We equip server and network cabinets, and customers often have equipment with no rack ears of its own and nowhere to put it.
We need a sliding vented shelf for four-post 19-inch racks that can be drawn into the aisle for service.

1. Volume is 20,000 a year.
2. It carries 22.7 kg, spread over the deck, both shut and pulled out.
3. The deck measures at least 370 mm across and 550 mm deep, and at least 15% of it is open to let air through.
4. It fits EIA-310 racks. The opening between posts is 450 mm, the hole columns are 465.1 mm apart, and the square holes are 9.5 mm in posts 1.6 to 2.7 mm thick. It may occupy two rack units of post (88.9 mm) and 482.6 mm of width at the post faces.
5. Post spacing varies from 530 to 700 mm over the outer faces. The installer adjusts for this with a screwdriver.
6. It pulls out at least 400 mm and stays there against a push or pull of 150 N until released by hand, with at most 20 N on a finger.
7. The empty deck lifts out of the rack without tools, so that it can be swapped.
8. When shut and loaded, it does not roll open if the cabinet is tilted 10 degrees.
9. It survives being run to either end at 0.3 m/s with its full load.
10. It weighs at most 6.5 kg with its fixings.
11. Our aim is a factory cost of 30 euros.
12. It is used in dry indoor rooms.
13. Our own works will make it. We are a sheet and strip metal shop with a small moulding room, presses up to 200 tonnes and no welding line.

# The design

**What 22.7 kg does when it hangs in the aisle**

The 22.7 kg asked is 223 N. Tray and inner rails bring the moving mass to about 26 kg, which is 128 N on each slide. The hard case is the shelf pulled out, because the load then hangs ahead of the front posts. Tilted 10 degrees when shut, the same mass pulls with 26 × 9.81 × sin 10° = 44 N.

**Three slide members, not two**

A two-member slide has fewer pieces. At 500 mm long and 400 mm out, it keeps only 100 mm of overlap, room for a row of six balls at 17 mm pitch. The load's centre is then 195 mm ahead of the row's centre, and with rigid members the end ball takes about 230 N.

With three members, each stage moves 229 mm and the total is 458 mm. Each row holds 13 balls over 204 mm. The lever on the outer row is 340 mm, yet the end ball takes only 128 × 340 × 102 / 52,600 + 128 / 13 = 94 N. I choose three.

The middle member bends most at the front of the outer ball row: 128 N × 238 mm = 30 N·m. Counting only its two flanges, about 10 × 1.2 mm and 17 mm from the middle, the stress is about 80 MPa. S355 strip yields at 355 MPa.

**Spending the 450 mm between the posts**

Slides under the deck would allow a wider deck, but, with the slides kept at mid-height, would raise it by at least 10 mm. The brief asks for only 370 mm, so the slides go beside the tray. The width adds up as 412 tray + 2 × 12.7 slide + 2 × 2 bracket + 2 × 3.1 screw head = 447.6 mm. Powder coat can add 0.6 mm, at 0.1 mm on each of six faces. The tolerances can add 1.5 mm: 0.5 on the tray, 0.2 on each slide, 0.1 on each bracket and 0.2 on each head. The 449.7 mm that this makes still passes, where a 413 mm tray could be 0.7 mm too wide.

**A deck that is punched, not pressed**

The tray is 1.5 mm DC01 steel, 610 mm deep and 32 mm high. It has 192 round-ended vents of 40 × 7 mm. Hinged at its side walls, the deck sees 223 × 412 / 8 = 11.5 N·m, and the section through the vents gives 80 MPa. DC01 yields at 140 MPa or more. A 2 mm tray would add about 1.1 kg and take the shelf to 6.9 kg, over the limit. A 1.2 mm tray would sag about twice as much.

Piercing every vent in one stroke needs about 192 × 88 mm × 1.5 mm × 300 MPa = 7.6 MN, far beyond a 200 tonne press. A turret punch with one vent tool does it instead, and a press brake folds the walls. The corners need no weld: the end walls overlap the side walls. The end walls turn in 10 mm at the bottom to give fingers a hold.

**Reaching posts at different depths**

Each slide sits in a short front bracket and a long rear one, both folded from 2 mm DC01. M5 screws clamp them through slots. Together they reach from 482 to 787 mm over the ears. The rear bracket goes to 536 mm with its screws only slackened; beyond that, some screws move to other nuts.

A thread cut straight into the 1.2 mm slide would have one and a half turns. Self-clinching nuts give 2.7 mm of thread. The middle member's web stands off to pass over them.

The cost aim settles the symmetry. Brackets and slide members are the same above and below the middle, so no left and right tools are needed.

**Ending the pull gently**

An acetal strip carries each outer ball row. At the end of the first stage it is pinched between a stop on the middle member and a polyurethane buffer in the outer member. At 0.3 m/s the moving mass holds 26 × 0.3² / 2 = 1.2 J, shared by four buffers. I estimate 180 N on each strip, which is 25 MPa over the 7.2 mm² left beside a ball.

**Two locks in series**

One lock between the inner and middle members is not enough: a push would still run the middle member back into the outer one. So there are two.

- A stainless leaf on the inner member drops its notches over two undercut lugs on the middle member. It holds both ways.
- A stainless hairpin at the rear of the middle member spreads once the inner member has left it. Its barbs then stand in front of two dogs on the outer member.

A finger on each side presses the leaf clear. The tray then goes home, and the inner member's flanges squeeze the hairpin shut on the way. Pulled forward instead, the tray comes off. A steel retainer keeps the inner balls in the middle member meanwhile.

**Staying shut without a catch to work**

The slide needs a rubber stop at the rear anyway. I give it a ridge, and two dimples in the inner member snap over it. This saves a separate catch and its handle.

**Made here and bought in**

- The slide members are roll formed from 1.2 mm strip and zinc plated. Their stops, lugs and clasps are tongues slit in the flat strip and bent up later, so nothing is welded on.
- The brackets come from progressive dies. Tray and brackets are powder coated black.
- The inner retainer is stamped, and the two springs are blanked and bent from hard strip.
- The strips and buffers are injection moulded, and the bumpers compression moulded.
- Balls, clinch nuts, screws, cage nuts and cup washers are bought.

**Building from the inside out**

1. Stake the lock springs into the inner members, press in the M4 nuts and screw the members to the tray.
2. Stake the latch to each middle member, feed in the loaded inner retainer and bend up its stop.
3. Press the M5 nuts into the outer member and lay in the buffers. Feed in the middle member with its two ball strips from behind, fold the rear tab and push on the bumper.
4. Screw on the brackets.
5. Slide the rails onto the tray with the lock springs pressed, try the travel and locks, and bag the rack fixings.

**Check against the brief**

- Load of 22.7 kg: the deck and middle member have margin by the sums above. The whole shelf, shut and pulled out, is to be tested.
- Deck: met, 412 × 610 mm with 20% open, where 370 × 550 mm and 15% are asked.
- Rack fit: met as drawn, 480.6 of 482.6 mm over the ears, 88 of 88.9 mm high and 447.6 of 450 mm over the screw heads. The ear slots stand 465.1 mm apart, and the cage nuts suit 9.5 mm holes in posts 1.6 to 2.7 mm thick. Over the ears, powder coat can add 0.6 mm and the tolerances 1.3 mm: 0.5 on the tray and 0.2 on each slide and each ear. That makes 482.5 mm at most, where ears of the full 482.6 mm could be 1.9 mm too wide. The drawings must set these tolerances, and the widths are to be tested on the first shelves.
- Post spacing: met, 478 to 783 mm over the posts' outer faces, for 530 to 700 mm.
- Travel: met, 458 mm against at least 400 mm. Holding 150 N is to be tested.
- Release: I estimate 9 to 17 N on a finger; to be tested.
- Deck removal without tools: met. With both lock springs pressed, the tray pulls off forward.
- Tilt: I estimate that the bumpers hold 55 to 65 N against 44 N; to be tested.
- End stops at 0.3 m/s: to be tested.
- Mass: met, 5.85 of 6.5 kg.
- Cost: not costed; this must be worked out against the 30 euros before release. Symmetric parts, one vent tool and bent-up stops serve it.
- Dry rooms: met with zinc, powder and unsealed, greased slides.
- Volume and works: met, with dies, rolls and moulds that suit 20,000 a year, no welding and no press stroke over 200 tonnes. The rear bracket, cut in one stroke, needs about 1,500 mm × 2 mm × 300 MPa = 0.9 MN, or 90 tonnes.

These weak spots remain:

- A hard sideways shove, about 250 N, just short of the lock would bend the middle members for good. This stays open: the buyer is to be asked what sideways force to expect, and a greater one needs thicker strip there.
- I estimate that the rear tab begins to yield at about 370 N and sees 260 N at 0.3 m/s, so a harder slam can bend it.
- The M5 threads engage for less than one diameter.
- The deck sags by an estimated 4 to 5 mm at the rated load.
- The deck lies 60 mm above the bottom of the ears, so most equipment also uses the rack units above.

design.py (build123d, millimetres) builds the pieces and their assembly, and ends with product, the parts list, where each made piece names the folder of its shop programs. Its other words: bodies: what moves as one, the first standing still; joins: how the copies of a body hold; joints: a tree, each at 0 in the pose drawn; after: joints that move first; holds_by: the pair that keeps a setting, or hand, or load; flexible: thin and springy; stops: copies that meet at the end of a range; followers: pushed along until they touch; order: each copy with the way it comes from, and how far; show: about six seconds of the product at work; stands: false if it is held, hung or bolted down; mounted: what a wall, door or bench holds; set: formed after fitting; comes_out: pulls right out; beside: lies by the product; limbs: a latch, tab or flap that bends as part of its piece; carries: the load of its use; yearly: how many are made in a year; spec: the ratings, loads, sizes and flows of such a product; tools: tool points with their payload.

FILE: design.py
"""Sliding vented shelf, 2U, for a four-post 19 inch rack: a tray on two three-member ball slides that lock when out and come apart."""

from math import cos, radians, tan
from typing import NamedTuple

from build123d import *


# Rack face: EIA-310, 19 inch, 2U, for M6 screws
RACK_W, EAR_H = 480.6, 88  # 2 narrower than EIA-310's 482.6, for powder coat and tolerances
RACK_HOLES_X, RACK_HOLES_Z = 465.1, 44.45
EAR_HOLE_L, EAR_HOLE_W = 10, 7
DEPTH = 525  # over the ears, as set

# Tray
TRAY_W, TRAY_L, TRAY_H = 412, 610, 32  # so wide that the bracket screws' heads pass EIA-310 posts, 450 apart
TRAY_T, TRAY_R, SEAM = 1.5, 1.5, 0.2
TRAY_LIP = 10  # the end walls are turned in, for the fingers and for cables
TRAY_Y = 255  # its middle, behind the front ears
VENT_L, VENT_W = 40, 7
VENT_PITCH, VENT_COUNT = (64, 17.6), (6, 32)
TRAY_SCREWS, TRAY_HOLE = (-200, -120, 60, 160), 4.8  # from the tray's middle

# Brackets, measured from the ear's outer face
BRACKET_T, BRACKET_R = 2, 1
CHANNEL_H, LIP_W, LIP_START = 49.6, 11, 16
NECK = 10  # the part of the web that is as high as the ear
EAR_CORNER, CORNER = 3, 1.5
SLOT_W = 5.5
FRONT_L, FRONT_SLOTS = 155, [(13, 141)]
REAR_L, REAR_SLOTS = 327, [(15, 147), (177, 309)]

# Slide. Its pieces share one origin: x from the outer member's back toward the tray,
# y from the front end, z from the middle. Turned over, each serves the other side.
SLIDE_L, SLIDE_H, SLIDE_W = 500, 45, 12.7
MEMBER_T, ROLL_R = 1.2, 1
STRIP_STEEL = "structural steel S355"
TRAVEL = 458  # three quarters of the tray
MIDDLE_FRONT, MIDDLE_REAR, INNER_REAR = 2, 476, 487
BALL_D, RACE_R, FLANK = 4, 2.02, 25  # the raceways are greased
OUTER_BALL_X, INNER_BALL_X = 6, 8.5
MIDDLE_WEB_X, MIDDLE_EDGE_X, MIDDLE_WEB_H = 4.5, 2.2, 24.5  # this web stands off to pass the nuts
OUTER_GROOVE_W, OUTER_LIP_X, MIDDLE_LIP_X, INNER_LIP_X = 5, 10.5, 11.7, 6.3
WEB_SLOT_Y, WEB_SLOT_L, WEB_SLOT_W = 196, 12, 3
FRONT_SCREWS, REAR_SCREWS = (27, 65, 120), (230, 262, 407, 458)
SPARE_NUTS = (363,)  # with screws moved, two at least hold each bracket at any depth
BRACKET_THREAD, BRACKET_PITCH, BRACKET_NUT_HOLE = 5, 0.8, 6.4
TRAY_THREAD, TRAY_NUT_HOLE = 4, 5.4  # self-clinching nuts

# Tabs: the place of the root or face in y, the width, and the height over the sheet's middle. Each is slit in the flat strip and only bent after.
SLIT = 1.2
FRONT_TAB = (20, 8.6)  # on the inner member, pushes the middle member home
REAR_TAB = (32, 11.4)  # on the outer member, carries the bumper
OUTER_STOP_Y, OUTER_STOP = 15.5, (6, 2.8)  # carries the buffer
MIDDLE_STOP_Y, MIDDLE_STOP = 471.5, (6.4, 3)  # drives the outer retainer against the buffer
OUTER_STOP_X, MIDDLE_STOP_X, MIDDLE_STOP_Z = 6.5, 7.8, 17
CATCH_Y, CATCH_Z, CATCH, DOVETAIL = 11, 6.2, (7.5, 3.9), 0.6  # two lugs for the lock spring, undercut so that a pull draws it in
CAGE_STOP = (12, 3)
DOG_Z, DOG = 10.4, (3.2, 2.8)  # two on the outer member, for the middle latch
CLASP_Y, CLASP_Z, CLASP_W = 157, 7.5, 10  # two are staked over the lock spring
HOOK_W, HOOK_DROP = 3.4, 2.4  # staked round the middle latch's nose, in a nick

# Ball retainers and buffers
BALLS, BALL_PITCH = 13, 17
STRIP_W, STRIP_T, STRIP_POCKET, STRIP_MOUTH = 8, 1.8, 4.1, 3.8  # the balls snap in
CAGE_L, CAGE_T, CAGE_R, CAGE_POCKET = 218, 0.4, 0.35, 3.8
CAGE_BACK_X, CAGE_EDGE_X = 5.35, 11.5
CAGE_INSET = 0.9  # its flanges lie inside the balls' centres, and keep them in their raceways while the tray is off
BUFFER_L, BUFFER_W, BUFFER_T, BUFFER_PEG = 12, 7.4, 2.2, 1.6  # polyurethane, 95 Shore A

# Lock spring
LEAF_T, LEAF_CORNER = 0.8, 0.5
LOCK_W, LOCK_NECK, LOCK_NOTCH = 20, 8.6, 9
LOCK_FRONT, LOCK_ROOT, LOCK_KNEE, LOCK_TIP, LOCK_SKI = 146, 172, 247, 255, 1
LOCK_PRELOAD, LOCK_PRESS = 1, 2.6

# Middle latch, as the inner member squeezes it: places in y and z
LATCH_NOSE, LATCH_BELLY, LATCH_CROOK, LATCH_TIP = (428, 4.8), (453, 457.5), (464.5, 4.6), (475.3, 7.8)
LATCH_W, LATCH_NICK, LATCH_CLEAR, BARB_L, BARB_H = 4.4, 1, 0.3, 7, 3.4
LATCH_ROOT = 431  # from here on its arms bend, and stand clear of the web
LATCH_RISE, LATCH_PRELOAD, LATCH_PLAY = 3, 2, 2.5
NOTCH_L, NOTCH_W, NOTCH_RAKE = 7, 21, 1.8  # in the middle member's rear end: the barbs seat on its sides and bear on its raked floor

# Bumper, 80 Shore A, and the dimples of the inner member that snap over its ridge
BUMPER_REAR, BUMPER_H, BUMPER_CORNER, BUMPER_GRIP = 502, 39, 0.8, 0.4
BUMPER_STEP, NOSE_TOP, BUMPER_TOP = 5.5, 9.6, 12.3
NOSE_PINCH, NOSE_LEAD, BUMPER_HOLLOW = 0.3, (3.5, 1.6), (12, 4)
RIDGE_Y, RIDGE_X, RIDGE_R = 479, 9.3, 2
DIMPLE_Y, DIMPLE_Z, DIMPLE_R, DIMPLE_H = 482.4, 6, 3, 1.6

SCREWS_AT, WASHERS_AT, NUTS_AT = (-167, -86, 26), (-52, -79, 23.5), (61, -75, 28)
SECOND_ROW = (9, -28)
RACK_SCREW_L, RACK_HEAD_H, WASHER_H, CAGE_NUT_H = 12, 4.6, 4.5, 10.5

# Worked out
MID_Z = EAR_H / 2
SLIDE_X = TRAY_W / 2 + SLIDE_W
EAR_W = RACK_W / 2 - SLIDE_X
EAR_HOLE_X = SLIDE_X - RACK_HOLES_X / 2
STAGE, CREEP = TRAVEL / 2, TRAVEL / 4  # how far a member and a retainer go
BRACKET_NUTS = FRONT_SCREWS + REAR_SCREWS + SPARE_NUTS
TRAY_NUTS = [TRAY_Y + y for y in TRAY_SCREWS]
SLOPE = tan(radians(FLANK))
APEX = (RACE_R + MEMBER_T / 2) / cos(radians(FLANK))
BEND, LEAF_R = ROLL_R + MEMBER_T / 2, 4 * LEAF_T
OUTER_WEB_X, INNER_WEB_X = MEMBER_T / 2, SLIDE_W - MEMBER_T / 2
END = ROLL_R + MEMBER_T  # what a folded end takes of a member's length
OUTER_BALL_Z = SLIDE_H / 2 - MEMBER_T - RACE_R
OUTER_FLANGE_Z = OUTER_BALL_Z + APEX - OUTER_GROOVE_W / 2 * SLOPE
INNER_BALL_Z = OUTER_BALL_Z - 2 * APEX + (INNER_BALL_X - OUTER_BALL_X) * SLOPE
INNER_CLEAR_Z = INNER_BALL_Z - RACE_R - MEMBER_T
STRIP_ENDS = (OUTER_STOP_Y + END + BUFFER_L, MIDDLE_STOP_Y + ROLL_R)
STRIP_Y, STRIP_L = sum(STRIP_ENDS) / 2, STRIP_ENDS[1] - STRIP_ENDS[0] - STAGE
CAGE_Y = CATCH_Y + (CATCH[0] - DOVETAIL) / 2 + CAGE_L / 2 + CREEP
BALL_ROW = [(i - (BALLS - 1) / 2) * BALL_PITCH for i in range(BALLS)]
LOCK_SEAT = SLIDE_W - MEMBER_T - LEAF_T / 2
LOCK_X = CAGE_BACK_X + CAGE_T + LEAF_T / 2  # its rounded knee rides on the inner retainer
LOCK_NOTCHES = [(CLASP_Y, CLASP_W), (CATCH_Y + STAGE + (CATCH[0] - LOCK_NOTCH) / 2, LOCK_NOTCH)]
LATCH_X = MIDDLE_WEB_X + MEMBER_T / 2
DOG_Y = LATCH_TIP[0] - STAGE + LATCH_PLAY
NOTCH = [(MIDDLE_REAR - NOTCH_L, 0), *[(MIDDLE_REAR + way * (NOTCH_L + NOTCH_RAKE), s * NOTCH_W / 2) for way, s in ((-1, -1), (1, -1), (1, 1), (-1, 1))]]
ON_PLANE = (Align.CENTER, Align.CENTER, Align.MIN)


def both_halves(half):
    return [(x, -z, r) for x, z, r in reversed(half)] + half


def on_flank(x, apex, slope, r=0):
    return x, apex[1] + abs(x - apex[0]) * slope, r


# Middle lines of the bent pieces, corner by corner: two coordinates and the inside radius
OUTER_ROOF = (OUTER_BALL_X, OUTER_BALL_Z + APEX, RACE_R)
OUTER_FLOOR = (OUTER_BALL_X, OUTER_BALL_Z - APEX, RACE_R)
INNER_ROOF = (INNER_BALL_X, INNER_BALL_Z + APEX, RACE_R)
INNER_FLOOR = (INNER_BALL_X, INNER_BALL_Z - APEX, RACE_R)
OUTER_LINE = both_halves([(OUTER_WEB_X, OUTER_FLANGE_Z, ROLL_R), (OUTER_BALL_X - OUTER_GROOVE_W / 2, OUTER_FLANGE_Z, ROLL_R), OUTER_ROOF,
                          (OUTER_BALL_X + OUTER_GROOVE_W / 2, OUTER_FLANGE_Z, ROLL_R), (OUTER_LIP_X, OUTER_FLANGE_Z, 0)])
MIDDLE_LINE = both_halves([(MIDDLE_WEB_X, MIDDLE_WEB_H / 2, MEMBER_T), (MIDDLE_EDGE_X, MIDDLE_WEB_H / 2 + MIDDLE_WEB_X - MIDDLE_EDGE_X, MEMBER_T),
                           on_flank(MIDDLE_EDGE_X, OUTER_FLOOR, SLOPE, ROLL_R), OUTER_FLOOR, INNER_ROOF, on_flank(MIDDLE_LIP_X, INNER_ROOF, -SLOPE)])
INNER_LINE = both_halves([on_flank(INNER_WEB_X, INNER_FLOOR, SLOPE, ROLL_R), INNER_FLOOR, on_flank(INNER_LIP_X, INNER_FLOOR, SLOPE)])
CAGE_LINE = both_halves([(CAGE_BACK_X + CAGE_T / 2, INNER_BALL_Z - CAGE_INSET, CAGE_R), (CAGE_EDGE_X, INNER_BALL_Z - CAGE_INSET, 0)])
CHANNEL_LINE = both_halves([(-BRACKET_T / 2, (CHANNEL_H - BRACKET_T) / 2, BRACKET_R), (LIP_W - BRACKET_T, (CHANNEL_H - BRACKET_T) / 2, 0)])
EAR_LINE = [(-BRACKET_T / 2, NECK, 0), (-BRACKET_T / 2, BRACKET_T / 2, BRACKET_R), (-EAR_W, BRACKET_T / 2, 0)]
LOCK_LINE = [(x, y, LEAF_R) for x, y in ((LOCK_SEAT, LOCK_FRONT), (LOCK_SEAT, LOCK_ROOT), (LOCK_X, LOCK_KNEE), (LOCK_X + LOCK_SKI, LOCK_TIP))]
LATCH_LINE = both_halves([(y, z, LEAF_R) for y, z in (LATCH_NOSE, *[(y, INNER_CLEAR_Z - LEAF_T / 2) for y in LATCH_BELLY], LATCH_CROOK, LATCH_TIP)])
CLASP_LINE = [(1, 0, ROLL_R), (2.6, MEMBER_T + LEAF_T, ROLL_R), (5.6, MEMBER_T + LEAF_T, 0)]
HOOK_H = MEMBER_T + LATCH_W - LATCH_NICK
HOOK_LINE = [(BEND, 0, ROLL_R), (BEND, HOOK_H, ROLL_R), (-LEAF_T - BEND, HOOK_H, ROLL_R), (-LEAF_T - BEND, HOOK_H - HOOK_DROP, 0)]


def middle_line(line, t):
    return FilletPolyline([p[:2] for p in line], radius=[p[2] + t / 2 for p in line[1:-1]])


def bent_section(line, t, plane):
    with BuildSketch(plane) as section:
        with BuildLine():
            middle_line(line, t)
        trace(line_width=t)
    return section.sketch


class Tab(NamedTuple):
    """A tongue of a member: its root in the sheet's middle, the way it lay, the way it is turned up, and its middle line from the root on."""
    root: tuple
    lay: tuple
    rise: tuple
    width: float
    line: list
    slit: float = SLIT
    waist: float = 0

    @property
    def sheet(self):
        return Plane(self.root, x_dir=self.lay, z_dir=self.rise)

    @property
    def path(self):
        return [(-SLIT, 0, 0), *self.line]

    @property
    def length(self):
        with BuildLine():
            return middle_line(self.path, MEMBER_T).length - SLIT

    @property
    def outline(self):
        """The slit round it; its first four corners are the tongue's."""
        long, half = self.length, self.width / 2
        tongue = [(0, half - self.waist), (long, half), (long, -half), (0, self.waist - half)]
        return tongue + [(0, -half - self.slit), (long + SLIT, -half - self.slit), (long + SLIT, half + self.slit), (0, half + self.slit)]


def upright(root, lay, rise, size, **more):
    return Tab(root, lay, rise, size[0], [(BEND, 0, ROLL_R), (BEND, size[1], 0)], **more)


AHEAD, BEHIND, TO_TRAY, TO_BRACKET = (0, -1, 0), (0, 1, 0), (1, 0, 0), (-1, 0, 0)
OUTER_TABS = [upright((OUTER_WEB_X, SLIDE_L - END, 0), BEHIND, TO_TRAY, REAR_TAB, slit=SLIDE_H / 2),
              *[upright((OUTER_STOP_X, OUTER_STOP_Y, s * OUTER_FLANGE_Z), BEHIND, (0, 0, -s), OUTER_STOP) for s in (1, -1)],
              *[upright((OUTER_WEB_X, DOG_Y + END, s * DOG_Z), AHEAD, TO_TRAY, DOG) for s in (1, -1)]]
MIDDLE_TABS = [Tab((MIDDLE_WEB_X, LATCH_NOSE[0] + LEAF_T / 2, 0), BEHIND, TO_TRAY, HOOK_W, HOOK_LINE),
               upright((MIDDLE_WEB_X, CAGE_Y + CAGE_L / 2 + END, 0), AHEAD, TO_TRAY, CAGE_STOP),
               *[upright((MIDDLE_WEB_X, CATCH_Y, s * (CATCH_Z + BEND)), (0, 0, -s), TO_TRAY, CATCH, waist=DOVETAIL) for s in (1, -1)],
               *[upright((MIDDLE_STOP_X, MIDDLE_STOP_Y, s * MIDDLE_STOP_Z), BEHIND, (0, 0, s), MIDDLE_STOP) for s in (1, -1)]]
INNER_TABS = [upright((INNER_WEB_X, END, 0), AHEAD, TO_BRACKET, FRONT_TAB, slit=SLIDE_H / 2),
              *[Tab((INNER_WEB_X, CLASP_Y, s * CLASP_Z), (0, 0, -s), TO_BRACKET, CLASP_W, CLASP_LINE) for s in (1, -1)]]
OUTER_ENDS, MIDDLE_ENDS, INNER_ENDS = (0, SLIDE_L - END + OUTER_TABS[0].length), (MIDDLE_FRONT, MIDDLE_REAR), (END - INNER_TABS[0].length, INNER_REAR)


def cut_through(tab, corners):
    """Cuts the web, or the one flange, that the tab lies in."""
    with BuildSketch(tab.sheet, mode=Mode.PRIVATE) as cut:
        Polygon(*corners, align=None)
    return extrude(cut.sketch, SLIDE_W if tab.rise[0] else END, both=True, mode=Mode.PRIVATE)


def rolled(line, ends, tabs):
    with BuildPart() as member:
        extrude(bent_section(line, MEMBER_T, Plane.XZ.offset(-ends[0])), ends[1] - ends[0], dir=BEHIND)
        add([cut_through(tab, tab.outline) for tab in tabs], mode=Mode.SUBTRACT)
    return member.part


def bent_up(blank, tabs):
    with BuildPart() as member:
        add(blank)
        add([cut_through(tab, tab.outline[4:]) for tab in tabs], mode=Mode.SUBTRACT)
        for tab in tabs:
            with BuildPart():
                side = Plane(tab.root, x_dir=tab.lay, z_dir=-tab.sheet.y_dir)
                extrude(bent_section(tab.path, MEMBER_T, side), tab.width / 2, both=True)
                if tab.waist:
                    half = [(-MEMBER_T, tab.width / 2 - tab.waist), (MEMBER_T / 2, tab.width / 2 - tab.waist), (tab.line[-1][1], tab.width / 2)]
                    with BuildSketch(Plane(tab.root, x_dir=tab.rise, z_dir=tab.lay)):
                        Polygon(*half, *[(up, -out) for up, out in reversed(half)], align=None)
                    extrude(amount=END, both=True, mode=Mode.INTERSECT)
    return member.part


def make_tray():
    bend = TRAY_R + TRAY_T
    with BuildPart() as tray:
        for plane, across, along in ((Plane.XZ, TRAY_W, TRAY_L), (Plane.YZ, TRAY_L, TRAY_W)):
            half = (across - TRAY_T) / 2
            line = [(-half, -2 * bend, 0), (-half, -TRAY_T / 2, TRAY_R), (half, -TRAY_T / 2, TRAY_R), (half, -2 * bend, 0)]
            extrude(bent_section(line, TRAY_T, plane), along / 2 - bend, both=True)
        with BuildSketch(Plane.XY.offset(-bend)):  # the end walls overlap the side walls
            with GridLocations(0, TRAY_L - TRAY_T, 1, 2):
                Rectangle(TRAY_W, TRAY_T)
        extrude(amount=2 * bend - TRAY_H)
        with BuildSketch(Plane.XY.offset(-bend)):
            with GridLocations(TRAY_W - TRAY_T, 0, 2, 1):
                Rectangle(TRAY_T, TRAY_L - 2 * (TRAY_T + SEAM))
        extrude(amount=bend - TRAY_H)
        for end in (1, -1):
            y, z = end * (TRAY_L - TRAY_T) / 2, TRAY_T / 2 - TRAY_H
            line = [(y, z + bend, 0), (y, z, TRAY_R), (end * (TRAY_L / 2 - TRAY_LIP), z, 0)]
            extrude(bent_section(line, TRAY_T, Plane.YZ), TRAY_W / 2 - TRAY_T - SEAM, both=True)
        with BuildSketch():
            with GridLocations(*VENT_PITCH, *VENT_COUNT):
                SlotOverall(VENT_L, VENT_W)
        extrude(amount=-TRAY_T, mode=Mode.SUBTRACT)
        with BuildSketch(Plane.YZ):
            with Locations(*[(y, -TRAY_H / 2) for y in TRAY_SCREWS]):
                Circle(TRAY_HOLE / 2)
        extrude(amount=TRAY_W / 2, both=True, mode=Mode.SUBTRACT)
    return tray.part


def bracket(length, slots):
    with BuildPart() as part:
        extrude(bent_section(CHANNEL_LINE, BRACKET_T, Plane.XZ.offset(-LIP_START)), length - LIP_START, dir=(0, 1, 0))
        fillet(part.edges().filter_by(Axis.Z).group_by(Axis.X)[-1], CORNER)
        extrude(bent_section(EAR_LINE, BRACKET_T, Plane.XY), EAR_H / 2, both=True)
        fillet(part.edges().filter_by(Axis.Y).group_by(Axis.X)[0], EAR_CORNER)
        with BuildSketch(Plane.YZ):  # the web is relieved between neck and lips
            with Locations(((NECK + LIP_START) / 2, 0)):
                Rectangle(LIP_START - NECK, CHANNEL_H - 2 * (BRACKET_R + BRACKET_T))
        extrude(amount=-BRACKET_T)
        fillet(part.edges().filter_by(Axis.X).filter_by_position(Axis.Y, NECK - 0.1, NECK + 0.1), CORNER)
        with BuildSketch(Plane.YZ):
            for start, end in slots:
                with Locations(((start + end) / 2, 0)):
                    SlotOverall(end - start, SLOT_W)
        extrude(amount=-BRACKET_T, mode=Mode.SUBTRACT)
        with BuildSketch(Plane.XZ):
            with Locations((EAR_HOLE_X, 0)), GridLocations(0, RACK_HOLES_Z, 1, 2):
                SlotOverall(EAR_HOLE_L, EAR_HOLE_W)
        extrude(amount=-BRACKET_T, mode=Mode.SUBTRACT)
    return part.part


def make_front_bracket():
    return bracket(FRONT_L, FRONT_SLOTS)


def make_rear_bracket():
    return bracket(REAR_L, REAR_SLOTS)


def outer_blank():
    with BuildPart() as member:
        add(rolled(OUTER_LINE, OUTER_ENDS, OUTER_TABS))
        with BuildSketch(Plane.YZ):
            with Locations((WEB_SLOT_Y, 0)):
                SlotOverall(WEB_SLOT_L, WEB_SLOT_W)
            with Locations(*[(y, 0) for y in BRACKET_NUTS]):
                Circle(BRACKET_NUT_HOLE / 2)
        extrude(amount=MEMBER_T, mode=Mode.SUBTRACT)
    return member.part


def make_outer_member():
    return bent_up(outer_blank(), OUTER_TABS)


def middle_blank():
    with BuildPart() as member:
        add(rolled(MIDDLE_LINE, MIDDLE_ENDS, MIDDLE_TABS))
        with BuildSketch(Plane.YZ) as notch:
            Polygon(*NOTCH, align=None)
            fillet(notch.vertices(), LEAF_CORNER)
        extrude(amount=SLIDE_W, mode=Mode.SUBTRACT)
    return member.part


def make_middle_member():
    return bent_up(middle_blank(), MIDDLE_TABS)


def inner_blank():
    with BuildPart() as member:
        add(rolled(INNER_LINE, INNER_ENDS, INNER_TABS))
        with Locations(*[Location((SLIDE_W, y, 0), (0, 90, 0)) for y in TRAY_NUTS]):
            Hole(TRAY_NUT_HOLE / 2, MEMBER_T)
    return member.part


def make_inner_member():
    with BuildPart() as member:
        add(bent_up(inner_blank(), INNER_TABS))
        with Locations(*[(SLIDE_W - MEMBER_T - DIMPLE_H + DIMPLE_R, DIMPLE_Y, s * DIMPLE_Z) for s in (1, -1)]):
            Sphere(DIMPLE_R)
            Sphere(DIMPLE_R - MEMBER_T, mode=Mode.SUBTRACT)
        split(bisect_by=Plane.YZ.offset(SLIDE_W), keep=Keep.BOTTOM)
    return member.part


def make_outer_retainer():
    with BuildPart() as strip:
        Box(STRIP_W, STRIP_L, STRIP_T)
        with Locations(*[(0, y) for y in BALL_ROW]):
            Hole(STRIP_MOUTH / 2)
            Sphere(STRIP_POCKET / 2, mode=Mode.SUBTRACT)
    return strip.part


def make_buffer():
    """Lies in the outer raceway behind its stop, with a peg in the window that the stop left. It ends the pull."""
    half, crest = BUFFER_W / 2, OUTER_BALL_Z + RACE_R / cos(radians(FLANK)) - (OUTER_FLANGE_Z - MEMBER_T / 2)
    with BuildPart() as buffer:
        with BuildSketch(Plane.XZ) as section:
            Polygon((half, -BUFFER_T), (half, 0), (crest / SLOPE, 0), (0, crest), (-crest / SLOPE, 0), (-half, 0), (-half, -BUFFER_T), align=None)
            fillet(section.vertices().sort_by(Axis.Y)[-1], RACE_R)
        extrude(amount=BUFFER_L, dir=BEHIND)
        Box(BUFFER_W, OUTER_TABS[1].length + SLIT - END, BUFFER_PEG, align=(Align.CENTER, Align.MIN, Align.MIN))
    return buffer.part

def make_inner_retainer():
    with BuildPart() as cage:
        extrude(bent_section(CAGE_LINE, CAGE_T, Plane.XZ), CAGE_L / 2, both=True)
        with Locations(*[(INNER_BALL_X, y) for y in BALL_ROW]):
            Hole(CAGE_POCKET / 2)
    return cage.part

def make_lock_spring():
    """Its ramp climbs the two lugs and its notches drop over them, which stops the tray both ways.
    A finger on the ramp frees it: the tray then goes home, or comes off its rails, and goes back on the same way."""
    with BuildPart() as leaf:
        extrude(bent_section(LOCK_LINE, LEAF_T, Plane.XY), LOCK_W / 2, both=True)
        with BuildSketch(Plane.YZ) as plan:
            with Locations(((LOCK_FRONT + LOCK_TIP) / 2, 0)):
                Rectangle(LOCK_TIP - LOCK_FRONT, LOCK_W)
            for y, long in LOCK_NOTCHES:
                with Locations((y, 0)), GridLocations(0, LOCK_W, 1, 2):
                    Rectangle(long, LOCK_W - LOCK_NECK, mode=Mode.SUBTRACT)
            fillet(plan.vertices(), LEAF_CORNER)
        extrude(amount=SLIDE_W, mode=Mode.INTERSECT)
    return leaf.part


def make_middle_latch():
    """A hairpin on the middle member. With the slide out, its barbs stand between that member's end and the outer member's dogs.
    Coming home, the inner member's flanges squeeze it and draw the barbs in."""
    with BuildPart() as hairpin:
        extrude(bent_section(LATCH_LINE, LEAF_T, Plane.YZ.offset(LATCH_X - BARB_H)), BARB_H + LATCH_W, dir=TO_TRAY)
        with Locations((LATCH_X, LATCH_TIP[0] - BARB_L, 0)):
            Box(BARB_H, SLIDE_L, SLIDE_H, align=(Align.MAX, Align.MAX, Align.CENTER), mode=Mode.SUBTRACT)
            Box(LATCH_CLEAR, LATCH_TIP[0] - BARB_L - LATCH_ROOT, SLIDE_H, align=(Align.MIN, Align.MAX, Align.CENTER), mode=Mode.SUBTRACT)
        with Locations((LATCH_X + LATCH_W, LATCH_NOSE[0], 0)):
            Box(2 * LATCH_NICK, 2 * LEAF_T, HOOK_W, mode=Mode.SUBTRACT)
    return hairpin.part


def make_bumper():
    """Pushed over the rear tab. The middle member lands on its low step and the inner member's whole end on its hollow back;
    the ridge on its nose holds the tray shut."""
    nose = INNER_CLEAR_Z + NOSE_PINCH
    with BuildPart() as bumper:
        for front, top in ((MIDDLE_REAR, BUMPER_STEP), (INNER_REAR, BUMPER_TOP)):
            with BuildSketch(Plane.YZ.offset(MEMBER_T)):
                with Locations(((front + BUMPER_REAR) / 2, 0)):
                    RectangleRounded(BUMPER_REAR - front, BUMPER_H, BUMPER_CORNER)
            extrude(amount=top - MEMBER_T)
        with BuildSketch(Plane.YZ.offset(BUMPER_STEP)):
            half = [(MIDDLE_REAR, nose - NOSE_LEAD[1]), (MIDDLE_REAR + NOSE_LEAD[0], nose), (INNER_REAR, nose)]
            Polygon(*half, *[(y, -z) for y, z in reversed(half)], align=None)
        extrude(amount=NOSE_TOP - BUMPER_STEP, dir=TO_TRAY)
        with Locations((RIDGE_X, RIDGE_Y)):
            Cylinder(RIDGE_R, 2 * (nose - NOSE_LEAD[1]))
        with BuildSketch(Plane.YZ):
            with Locations(((INNER_REAR + SLIDE_L - MEMBER_T) / 2, 0)), GridLocations(0, sum(BUMPER_HOLLOW), 1, 2):
                SlotOverall(*BUMPER_HOLLOW, rotation=90)
            with Locations((SLIDE_L - MEMBER_T / 2, 0)):
                Rectangle(MEMBER_T - BUMPER_GRIP, REAR_TAB[0] - 2 * BUMPER_GRIP)
        extrude(amount=SLIDE_W, mode=Mode.SUBTRACT)
    return bumper.part


def make_ball():
    with BuildPart() as ball:
        Sphere(BALL_D / 2)
    return ball.part


def clinch_nut(d, shank_d, body_d, body_h=2, shank_h=0.9):
    with BuildPart() as nut:
        Cylinder(body_d / 2, body_h, align=ON_PLANE)
        Cylinder(shank_d / 2, shank_h, align=(Align.CENTER, Align.CENTER, Align.MAX))
        Hole(d / 2)
    return nut.part


def make_bracket_nut():
    return clinch_nut(BRACKET_THREAD, BRACKET_NUT_HOLE, body_d=8.7)


def make_tray_nut():
    return clinch_nut(TRAY_THREAD, TRAY_NUT_HOLE, body_d=7.9)


def screw(d, length, head_d, rim_h, head_h):
    """A domed screw with a cross recess."""
    with BuildPart() as part:
        with BuildSketch(Plane.XZ):
            with BuildLine():
                Polyline((head_d / 4, head_h), (0, head_h), (0, -length), (0.4 * d, -length), (d / 2, 0.1 * d - length),
                         (d / 2, 0), (head_d / 2, 0), (head_d / 2, rim_h))
                RadiusArc((head_d / 2, rim_h), (head_d / 4, head_h), -head_d / 2)
            make_face()
        revolve(axis=Axis.Z)
        with BuildSketch(Plane.XY.offset(head_h)):
            Rectangle(d, d / 4)
            Rectangle(d / 4, d)
        extrude(amount=-0.4 * d, taper=10, mode=Mode.SUBTRACT)
    return part.part


def make_bracket_screw():
    return screw(BRACKET_THREAD, length=5, head_d=11.8, rim_h=0.6, head_h=3.1)


def make_tray_screw():
    return screw(TRAY_THREAD, length=5, head_d=8, rim_h=1.4, head_h=3.1)


def make_rack_screw():
    return screw(6, RACK_SCREW_L, head_d=12, rim_h=2.1, head_h=RACK_HEAD_H)


def make_cup_washer(d=14, hole=6.5, wall=0.9, floor=1.2):
    with BuildPart() as washer:
        Cylinder(d / 2, WASHER_H, align=ON_PLANE)
        with Locations((0, 0, WASHER_H)):
            CounterBoreHole(hole / 2, d / 2 - wall, WASHER_H - floor)
    return washer.part


def make_cage_nut(wide=13, deep=12, body_h=6.5, t=0.5, leg_w=8, legs=9.2, grip=2.3, nut=10.6, nut_h=4):
    """M6, for the 9.5 square hole of EIA-310 posts 1.6 to 2.7 thick."""
    side, leg = (wide - t) / 2, (legs - t) / 2
    with BuildPart() as cage:
        line = both_halves([(t / 2, side, t), (nut_h, side, t), (body_h, leg, t), (body_h + grip, leg, t), (CAGE_NUT_H - t / 2, side, 0)])
        extrude(bent_section([(x, z, r) for z, x, r in line], t, Plane.XZ), deep / 2, both=True)
        with Locations((0, 0, body_h)), GridLocations(0, deep, 1, 2):  # the legs are narrower than the cage
            Box(2 * wide, deep - leg_w, CAGE_NUT_H, align=ON_PLANE, mode=Mode.SUBTRACT)
        with Locations((0, 0, t)):
            Box(nut, nut, nut_h, align=ON_PLANE)
            with GridLocations(leg_w, deep - t, 2, 2):  # tabs that keep the nut in
                Box(leg_w / 3, t, nut_h / 2, align=ON_PLANE)
        Hole(3)
    return cage.part


def laid_out(place, heights, turns=(0, 0, 0, 0)):
    x, y, pitch = place
    return [Location((x + i * pitch + row * SECOND_ROW[0], y + row * SECOND_ROW[1], heights[i % 2]), (0 if i % 2 else 180, 0, turns[i]))
            for row in (0, 1) for i in range(4)]


if __name__ == "__main__":
    sides = [Location((-SLIDE_X, 0, MID_Z)), Location((SLIDE_X, 0, MID_Z), (0, 180, 0))]
    inward, outward = (0, 90, 0), (0, -90, 0)
    buffers = [Location((OUTER_BALL_X, OUTER_STOP_Y + END, s * (OUTER_FLANGE_Z - MEMBER_T / 2)), (0, 90 - 90 * s, 0)) for s in (1, -1)]
    front, rear = make_front_bracket(), make_rear_bracket()
    outer, middle, inner = make_outer_member(), make_middle_member(), make_inner_member()
    strip, cage, ball = make_outer_retainer(), make_inner_retainer(), make_ball()
    lock, latch, bumper, buffer = make_lock_spring(), make_middle_latch(), make_bumper(), make_buffer()
    bracket_nut, tray_nut, bracket_screw, tray_screw = make_bracket_nut(), make_tray_nut(), make_bracket_screw(), make_tray_screw()
    rack_screw, washer, cage_nut = make_rack_screw(), make_cup_washer(), make_cage_nut()
    assembly = Compound(children=[
        Location((0, TRAY_Y, MID_Z + TRAY_H / 2)) * make_tray(),  # Tray-1
        *[side * front for side in sides],  # Front bracket
        *[side * Location((0, DEPTH, 0), (180, 0, 0)) * rear for side in sides],  # Rear bracket
        *[side * outer for side in sides],  # Outer member
        *[side * middle for side in sides],  # Middle member
        *[side * inner for side in sides],  # Inner member
        *[side * Pos(OUTER_BALL_X, STRIP_Y, s * OUTER_BALL_Z) * strip for side in sides for s in (1, -1)],  # Outer retainer
        *[side * Pos(0, CAGE_Y) * cage for side in sides],  # Inner retainer
        *[side * Pos(OUTER_BALL_X, STRIP_Y + y, s * OUTER_BALL_Z) * ball for side in sides for s in (1, -1) for y in BALL_ROW],  # Outer ball
        *[side * Pos(INNER_BALL_X, CAGE_Y + y, s * INNER_BALL_Z) * ball for side in sides for s in (1, -1) for y in BALL_ROW],  # Inner ball
        *[side * lock for side in sides],  # Lock spring
        *[side * latch for side in sides],  # Middle latch
        *[side * bumper for side in sides],  # Bumper
        *[side * place * buffer for side in sides for place in buffers],  # Buffer
        *[side * Location((MEMBER_T, y, 0), inward) * bracket_nut for side in sides for y in BRACKET_NUTS],  # Bracket nut
        *[side * Location((SLIDE_W - MEMBER_T, y, 0), outward) * tray_nut for side in sides for y in TRAY_NUTS],  # Tray nut
        *[side * Location((-BRACKET_T, y, 0), outward) * bracket_screw for side in sides for y in FRONT_SCREWS + REAR_SCREWS],  # Bracket screw
        *[side * Location((SLIDE_W + TRAY_T, y, 0), inward) * tray_screw for side in sides for y in TRAY_NUTS],  # Tray screw
        *[place * rack_screw for place in laid_out(SCREWS_AT, (RACK_HEAD_H, RACK_SCREW_L))],  # Rack screw
        *[place * washer for place in laid_out(WASHERS_AT, (WASHER_H, 0))],  # Cup washer
        *[place * cage_nut for place in laid_out(NUTS_AT, (CAGE_NUT_H, 0), (0, 0, 90, 90))],  # Cage nut
    ])


def copies(name, count, lot=0):
    """The names of count copies of a piece; lot 1 gives the next count, and so on."""
    return [f"{name}-{lot * count + i + 1}" for i in range(count)]


def put(names, way, travel=20):
    return {"put": names, "from": way, "travel": travel}


def side_steps(s):
    """Screws the left (0) or right (1) inner member to the tray, builds its rail from the inside out, and slides that on."""
    n, up = s + 1, 1 - 2 * s
    outside, inside, behind = [-up, 0, 0], [up, 0, 0], [0, 1, 0]
    rows = [(2 * s, [0, 0, up]), (2 * s + 1, [0, 0, -up])]
    inner = [{"put": [f"Lock spring-{n}"]}, put([f"Inner member-{n}"], inside), put(copies("Tray nut", len(TRAY_NUTS), s), outside)]
    middle = [{"put": [f"Middle latch-{n}"]}, put([f"Middle member-{n}"], outside)]
    core = [{"put": [f"Inner retainer-{n}"]}, *[put(copies("Inner ball", BALLS, lot), way) for lot, way in rows],
            {"group": f"middle {n}", "steps": middle}, put([f"@middle {n}"], behind, SLIDE_L)]
    for lot, way in rows:
        core += [{"group": f"strip {lot + 1}", "steps": [{"put": copies("Outer retainer", 1, lot)}, put(copies("Outer ball", BALLS, lot), way)]},
                 put([f"@strip {lot + 1}"], way)]
    rail = [{"put": [f"Outer member-{n}"]}, put(copies("Bracket nut", len(BRACKET_NUTS), s), inside), put(copies("Buffer", 2, s), inside),
            {"group": f"core {n}", "steps": core}, put([f"@core {n}"], behind, SLIDE_L), put([f"Bumper-{n}"], inside),
            put([f"Front bracket-{n}", f"Rear bracket-{n}"], outside), put(copies("Bracket screw", len(FRONT_SCREWS + REAR_SCREWS), s), outside)]
    return [{"group": f"inner {n}", "steps": inner}, put([f"@inner {n}"], outside), put(copies("Tray screw", len(TRAY_NUTS), s), inside),
            {"group": f"rail {n}", "steps": rail}, put([f"@rail {n}"], behind, SLIDE_L)]


# The lock springs end the pull at TRAVEL; only with both pressed does the tray run on and come off.
# What rolls: the body, what it rolls on, the pairs that meet when it is in and out, and what must be out before it.
ROLLING = [
    ("left strip", "rails", ["Middle member-1", "Bumper-1"], ["Outer retainer-1", "Buffer-1"], []),
    ("left second strip", "rails", ["Middle member-1", "Outer retainer-2"], ["Outer retainer-2", "Buffer-2"], ["left strip"]),
    ("left middle", "left strip", ["Middle member-1", "Bumper-1"], ["Middle member-1", "Outer retainer-1"], []),
    ("right strip", "rails", ["Middle member-2", "Bumper-2"], ["Outer retainer-3", "Buffer-3"], ["tray"]),
    ("right second strip", "rails", ["Middle member-2", "Outer retainer-4"], ["Outer retainer-4", "Buffer-4"], ["tray", "right strip"]),
    ("right middle", "right strip", ["Middle member-2", "Bumper-2"], ["Middle member-2", "Outer retainer-3"], ["tray"]),
    ("left cage", "left middle", ["Inner retainer-1", "Middle member-1"], ["Inner retainer-1", "Middle member-1"], []),
    ("right cage", "right middle", ["Inner retainer-2", "Middle member-2"], ["Inner retainer-2", "Middle member-2"], ["tray"])]
FIRST_STAGE, SECOND_STAGE = [r[0] for r in ROLLING[:6]], [r[0] for r in ROLLING[6:]] + ["tray"]
SIDES, LOCKS = list(enumerate(("left", "right"))), ["left lock", "right lock"]
BARBS = [(f"{side} {barb}", s, row) for s, side in SIDES for barb, row in (("barb", 1), ("second barb", -1))]
HARDWARE = copies("Rack screw", 8) + copies("Cup washer", 8) + copies("Cage nut", 8)
BLACK, ZINC = "#2b2b2e paint", "zinc steel"

# The brackets together reach from 482 to 787 over the ears; a rear one's range ends where two nuts still lie under its slot.
# For a small change the screws are only slackened. For a large one, those in the way come out, and go back into
# whichever nuts then lie under the slots. All of a bracket's screws clamp it, and one is named
FRONT_RANGE = [FRONT_SLOTS[0][0] + BRACKET_THREAD / 2 - FRONT_SCREWS[0], FRONT_SLOTS[0][1] - BRACKET_THREAD / 2 - FRONT_SCREWS[1]]
REAR_RANGE = [FRONT_L + REAR_L - DEPTH, REAR_SCREWS[2] - BRACKET_THREAD / 2 - (DEPTH - REAR_SLOTS[1][1])]
SCREW_YS, UNSCREWED = FRONT_SCREWS + REAR_SCREWS, 7 * 360
SCREWS = [copies("Bracket screw", len(SCREW_YS), s) for s in (0, 1)]
MOVED = {name: (2 * s - 1, y) for s in (0, 1) for name, y in zip(SCREWS[s][2:], SCREW_YS[2:])}

product = {
    "name": "Sliding vented rack shelf 2U",
    "yearly": 20000,
    "pieces": {
        "Tray": {"folder": "tray", "material": "steel DC01", "finish": BLACK},
        "Front bracket": {"folder": "front_bracket", "material": "steel DC01", "finish": BLACK},
        "Rear bracket": {"folder": "rear_bracket", "material": "steel DC01", "finish": BLACK},
        "Outer member": {"folder": "outer_member", "material": STRIP_STEEL, "finish": ZINC, "set": True},
        "Middle member": {"folder": "middle_member", "material": STRIP_STEEL, "finish": ZINC, "set": True},
        "Inner member": {"folder": "inner_member", "material": STRIP_STEEL, "finish": ZINC, "set": True},
        "Outer retainer": {"folder": "outer_retainer", "material": "acetal (POM)", "finish": "black plastic"},
        "Inner retainer": {"folder": "inner_retainer", "material": "galvanised steel DX51D", "finish": ZINC},
        "Lock spring": {"folder": "lock_spring", "material": "stainless spring steel 301", "finish": "stainless steel", "flexible": True},
        "Middle latch": {"folder": "middle_latch", "material": "stainless spring steel 301", "finish": "stainless steel", "flexible": True},
        "Bumper": {"folder": "bumper", "material": "rubber NBR", "finish": "black rubber"},
        "Buffer": {"folder": "buffer", "material": "TPU", "finish": "black rubber"},
        "Outer ball": {"bought": "BALL 4"},
        "Inner ball": {"bought": "BALL 4"},
        "Bracket nut": {"bought": "CLINCH M5"},
        "Tray nut": {"bought": "CLINCH M4"},
        "Bracket screw": {"bought": "truss head screw M5 x 5, JIS B 1111, cross recess", "material": "steel", "finish": "nickel",
                          "threads": [{"male": True, "d": BRACKET_THREAD, "pitch": BRACKET_PITCH, "from": [0, 0, 0], "to": [0, 0, -5]}]},
        "Tray screw": {"bought": "ISO7045 M4x5"},
        "Rack screw": {"bought": "ISO7045 M6x12", "finish": "blackened steel"},
        "Cup washer": {"bought": "rack cup washer M6, nylon", "material": "PA6", "finish": "black plastic"},
        "Cage nut": {"bought": "cage nut M6 for 9.5 square hole", "material": "steel", "finish": "blackened steel"},
    },
    "bodies": {
        "frame": copies("Front bracket", 2),
        "rails": [*copies("Outer member", 2), *copies("Bumper", 2), *copies("Buffer", 4),
                  *copies("Bracket nut", 2 * len(BRACKET_NUTS)), *SCREWS[0][:2], *SCREWS[1][:2]],
        **{f"{side} {strip}": copies("Outer retainer", 1, 2 * s + row) + copies("Outer ball", BALLS, 2 * s + row)
           for s, side in SIDES for row, strip in enumerate(("strip", "second strip"))},
        **{f"{side} middle": copies("Middle member", 1, s) + copies("Middle latch", 1, s) for s, side in SIDES},
        **{f"{side} cage": copies("Inner retainer", 1, s) + copies("Inner ball", 2 * BALLS, s) for s, side in SIDES},
        **{f"{side} rear depth": copies("Rear bracket", 1, s) for s, side in SIDES},
        **{name.lower(): [name] for name in MOVED},
        "tray": ["Tray-1", *copies("Inner member", 2), *copies("Lock spring", 2),
                 *copies("Tray screw", 2 * len(TRAY_NUTS)), *copies("Tray nut", 2 * len(TRAY_NUTS))],
    },
    "joins": [[copy, f"{member}-{s + 1}", how] for s in (0, 1) for names, member, how in (
        (copies("Bumper", 1, s), "Outer member", "press"),
        (copies("Bracket nut", len(BRACKET_NUTS), s), "Outer member", "press"),
        (copies("Tray nut", len(TRAY_NUTS), s), "Inner member", "press"),
        (copies("Inner member", 1, s), "Lock spring", "stake"),
        (copies("Middle member", 1, s), "Middle latch", "stake")) for copy in names]
           + [[ball, f"Outer retainer-{lot + 1}", "snap"] for lot in range(4) for ball in copies("Outer ball", BALLS, lot)],
    "joints": [{"name": "front depth", "type": "slide", "on": "frame", "moves": "rails", "at": [0, 0, MID_Z], "axis": [0, 1, 0], "range": FRONT_RANGE,
                "after": {screws[2].lower(): UNSCREWED for screws in SCREWS}, "holds_by": [SCREWS[0][0], "Front bracket-1"]}]
            + [{"name": body, "type": "slide", "on": on, "moves": body, "at": [0, TRAY_Y, MID_Z], "axis": [0, -1, 0], "range": [0, CREEP],
                "after": dict.fromkeys(after, CREEP)} for body, on, _, _, after in ROLLING]
            + [{"name": "tray", "type": "slide", "on": "left cage", "moves": "tray", "at": [0, TRAY_Y, MID_Z], "axis": [0, -1, 0], "range": [0, INNER_REAR],
                "after": dict.fromkeys(LOCKS, LOCK_PRESS), "comes_out": True, "holds_by": ["Bumper-1", "Inner member-1"]}]
            + [{"name": name.lower(), "type": "screw", "on": "rails", "moves": name.lower(), "at": [way * SLIDE_X, y, MID_Z], "axis": [way, 0, 0],
                "pitch": BRACKET_PITCH, "range": [0, UNSCREWED], "comes_out": True} for name, (way, y) in MOVED.items()]
            + [{"name": f"{side} rear depth", "type": "slide", "on": "rails", "moves": f"{side} rear depth", "at": [(2 * s - 1) * SLIDE_X, DEPTH, MID_Z],
                "axis": [0, 1, 0], "range": REAR_RANGE, "after": {name.lower(): UNSCREWED for name in SCREWS[s][3:]}, "comes_out": True,
                "holds_by": [SCREWS[s][3], f"Rear bracket-{s + 1}"]} for s, side in SIDES],
    "stops": [{"joint": body, "at": at, "between": pair} for body, _, shut, out, _ in ROLLING for at, pair in ((0, shut), (CREEP, out))]
           + [{"joint": "tray", "at": 0, "between": ["Inner member-1", "Bumper-1"]}]
           + [{"joint": "front depth", "at": at, "between": ["Front bracket-1", name]} for at, name in zip(FRONT_RANGE, SCREWS[0])]
           + [{"joint": f"{side} rear depth", "at": REAR_RANGE[0], "between": [f"Rear bracket-{s + 1}", f"Front bracket-{s + 1}"]} for s, side in SIDES],
    "limbs": [{"name": f"{side} lock", "of": f"Lock spring-{s + 1}", "box": [[0, LOCK_ROOT, -LOCK_W], [SLIDE_W, SLIDE_L, LOCK_W]],
               "at": [(2 * s - 1) * (SLIDE_X - LOCK_SEAT), LOCK_ROOT, MID_Z], "axis": [0, 0, 2 * s - 1], "range": [0, LOCK_PRESS]} for s, side in SIDES]
           + [{"name": name, "of": f"Middle latch-{s + 1}", "box": [[0, LATCH_ROOT, min(0, row * SLIDE_H)], [SLIDE_W, SLIDE_L, max(0, row * SLIDE_H)]],
               "at": [(2 * s - 1) * (SLIDE_X - LATCH_X), LATCH_ROOT, MID_Z + row * (1 - 2 * s) * LATCH_NOSE[1]], "axis": [row * (1 - 2 * s), 0, 0],
               "range": [0, LATCH_RISE]} for name, s, row in BARBS],
    "followers": [{"joint": lock, "between": [lock, f"Middle member-{s + 1}"], "toward": -1} for s, lock in enumerate(LOCKS)]
               + [{"joint": name, "between": [name, *[f"{member} member-{s + 1}" for member in ("Inner", "Middle", "Outer")]], "toward": 1} for name, s, _ in BARBS],
    "order": [{"put": ["Tray-1"]}, *side_steps(0), *side_steps(1), put(HARDWARE, [0, 0, 1])],
    "show": [{"move": dict.fromkeys(FIRST_STAGE + SECOND_STAGE, CREEP), "seconds": 2.5},
             {"move": dict.fromkeys(LOCKS, LOCK_PRESS), "seconds": 0.8},
             {"move": dict.fromkeys(SECOND_STAGE, 0), "seconds": 1.5}, {"move": dict.fromkeys(FIRST_STAGE + LOCKS, 0), "seconds": 1.5}],
    "carries": [{"on": ["Tray-1"], "newtons": 223}],
    "stands": False,
    "mounted": copies("Front bracket", 2) + copies("Rear bracket", 2),
    "beside": HARDWARE,
    # The tray is swapped without a tool: it is pulled out, and with the lock pressed on both sides it comes off its rails
    "spec": {"mates": [["Front bracket-1", "rack 19 2U"]], "rated_kg": 22.7, "size": [RACK_W, None, EAR_H], "grams": 5850,
             "swap": {"pull": [0, -1, 0], "grip": "Tray-1", "release": "left lock", "tools": False}},
}
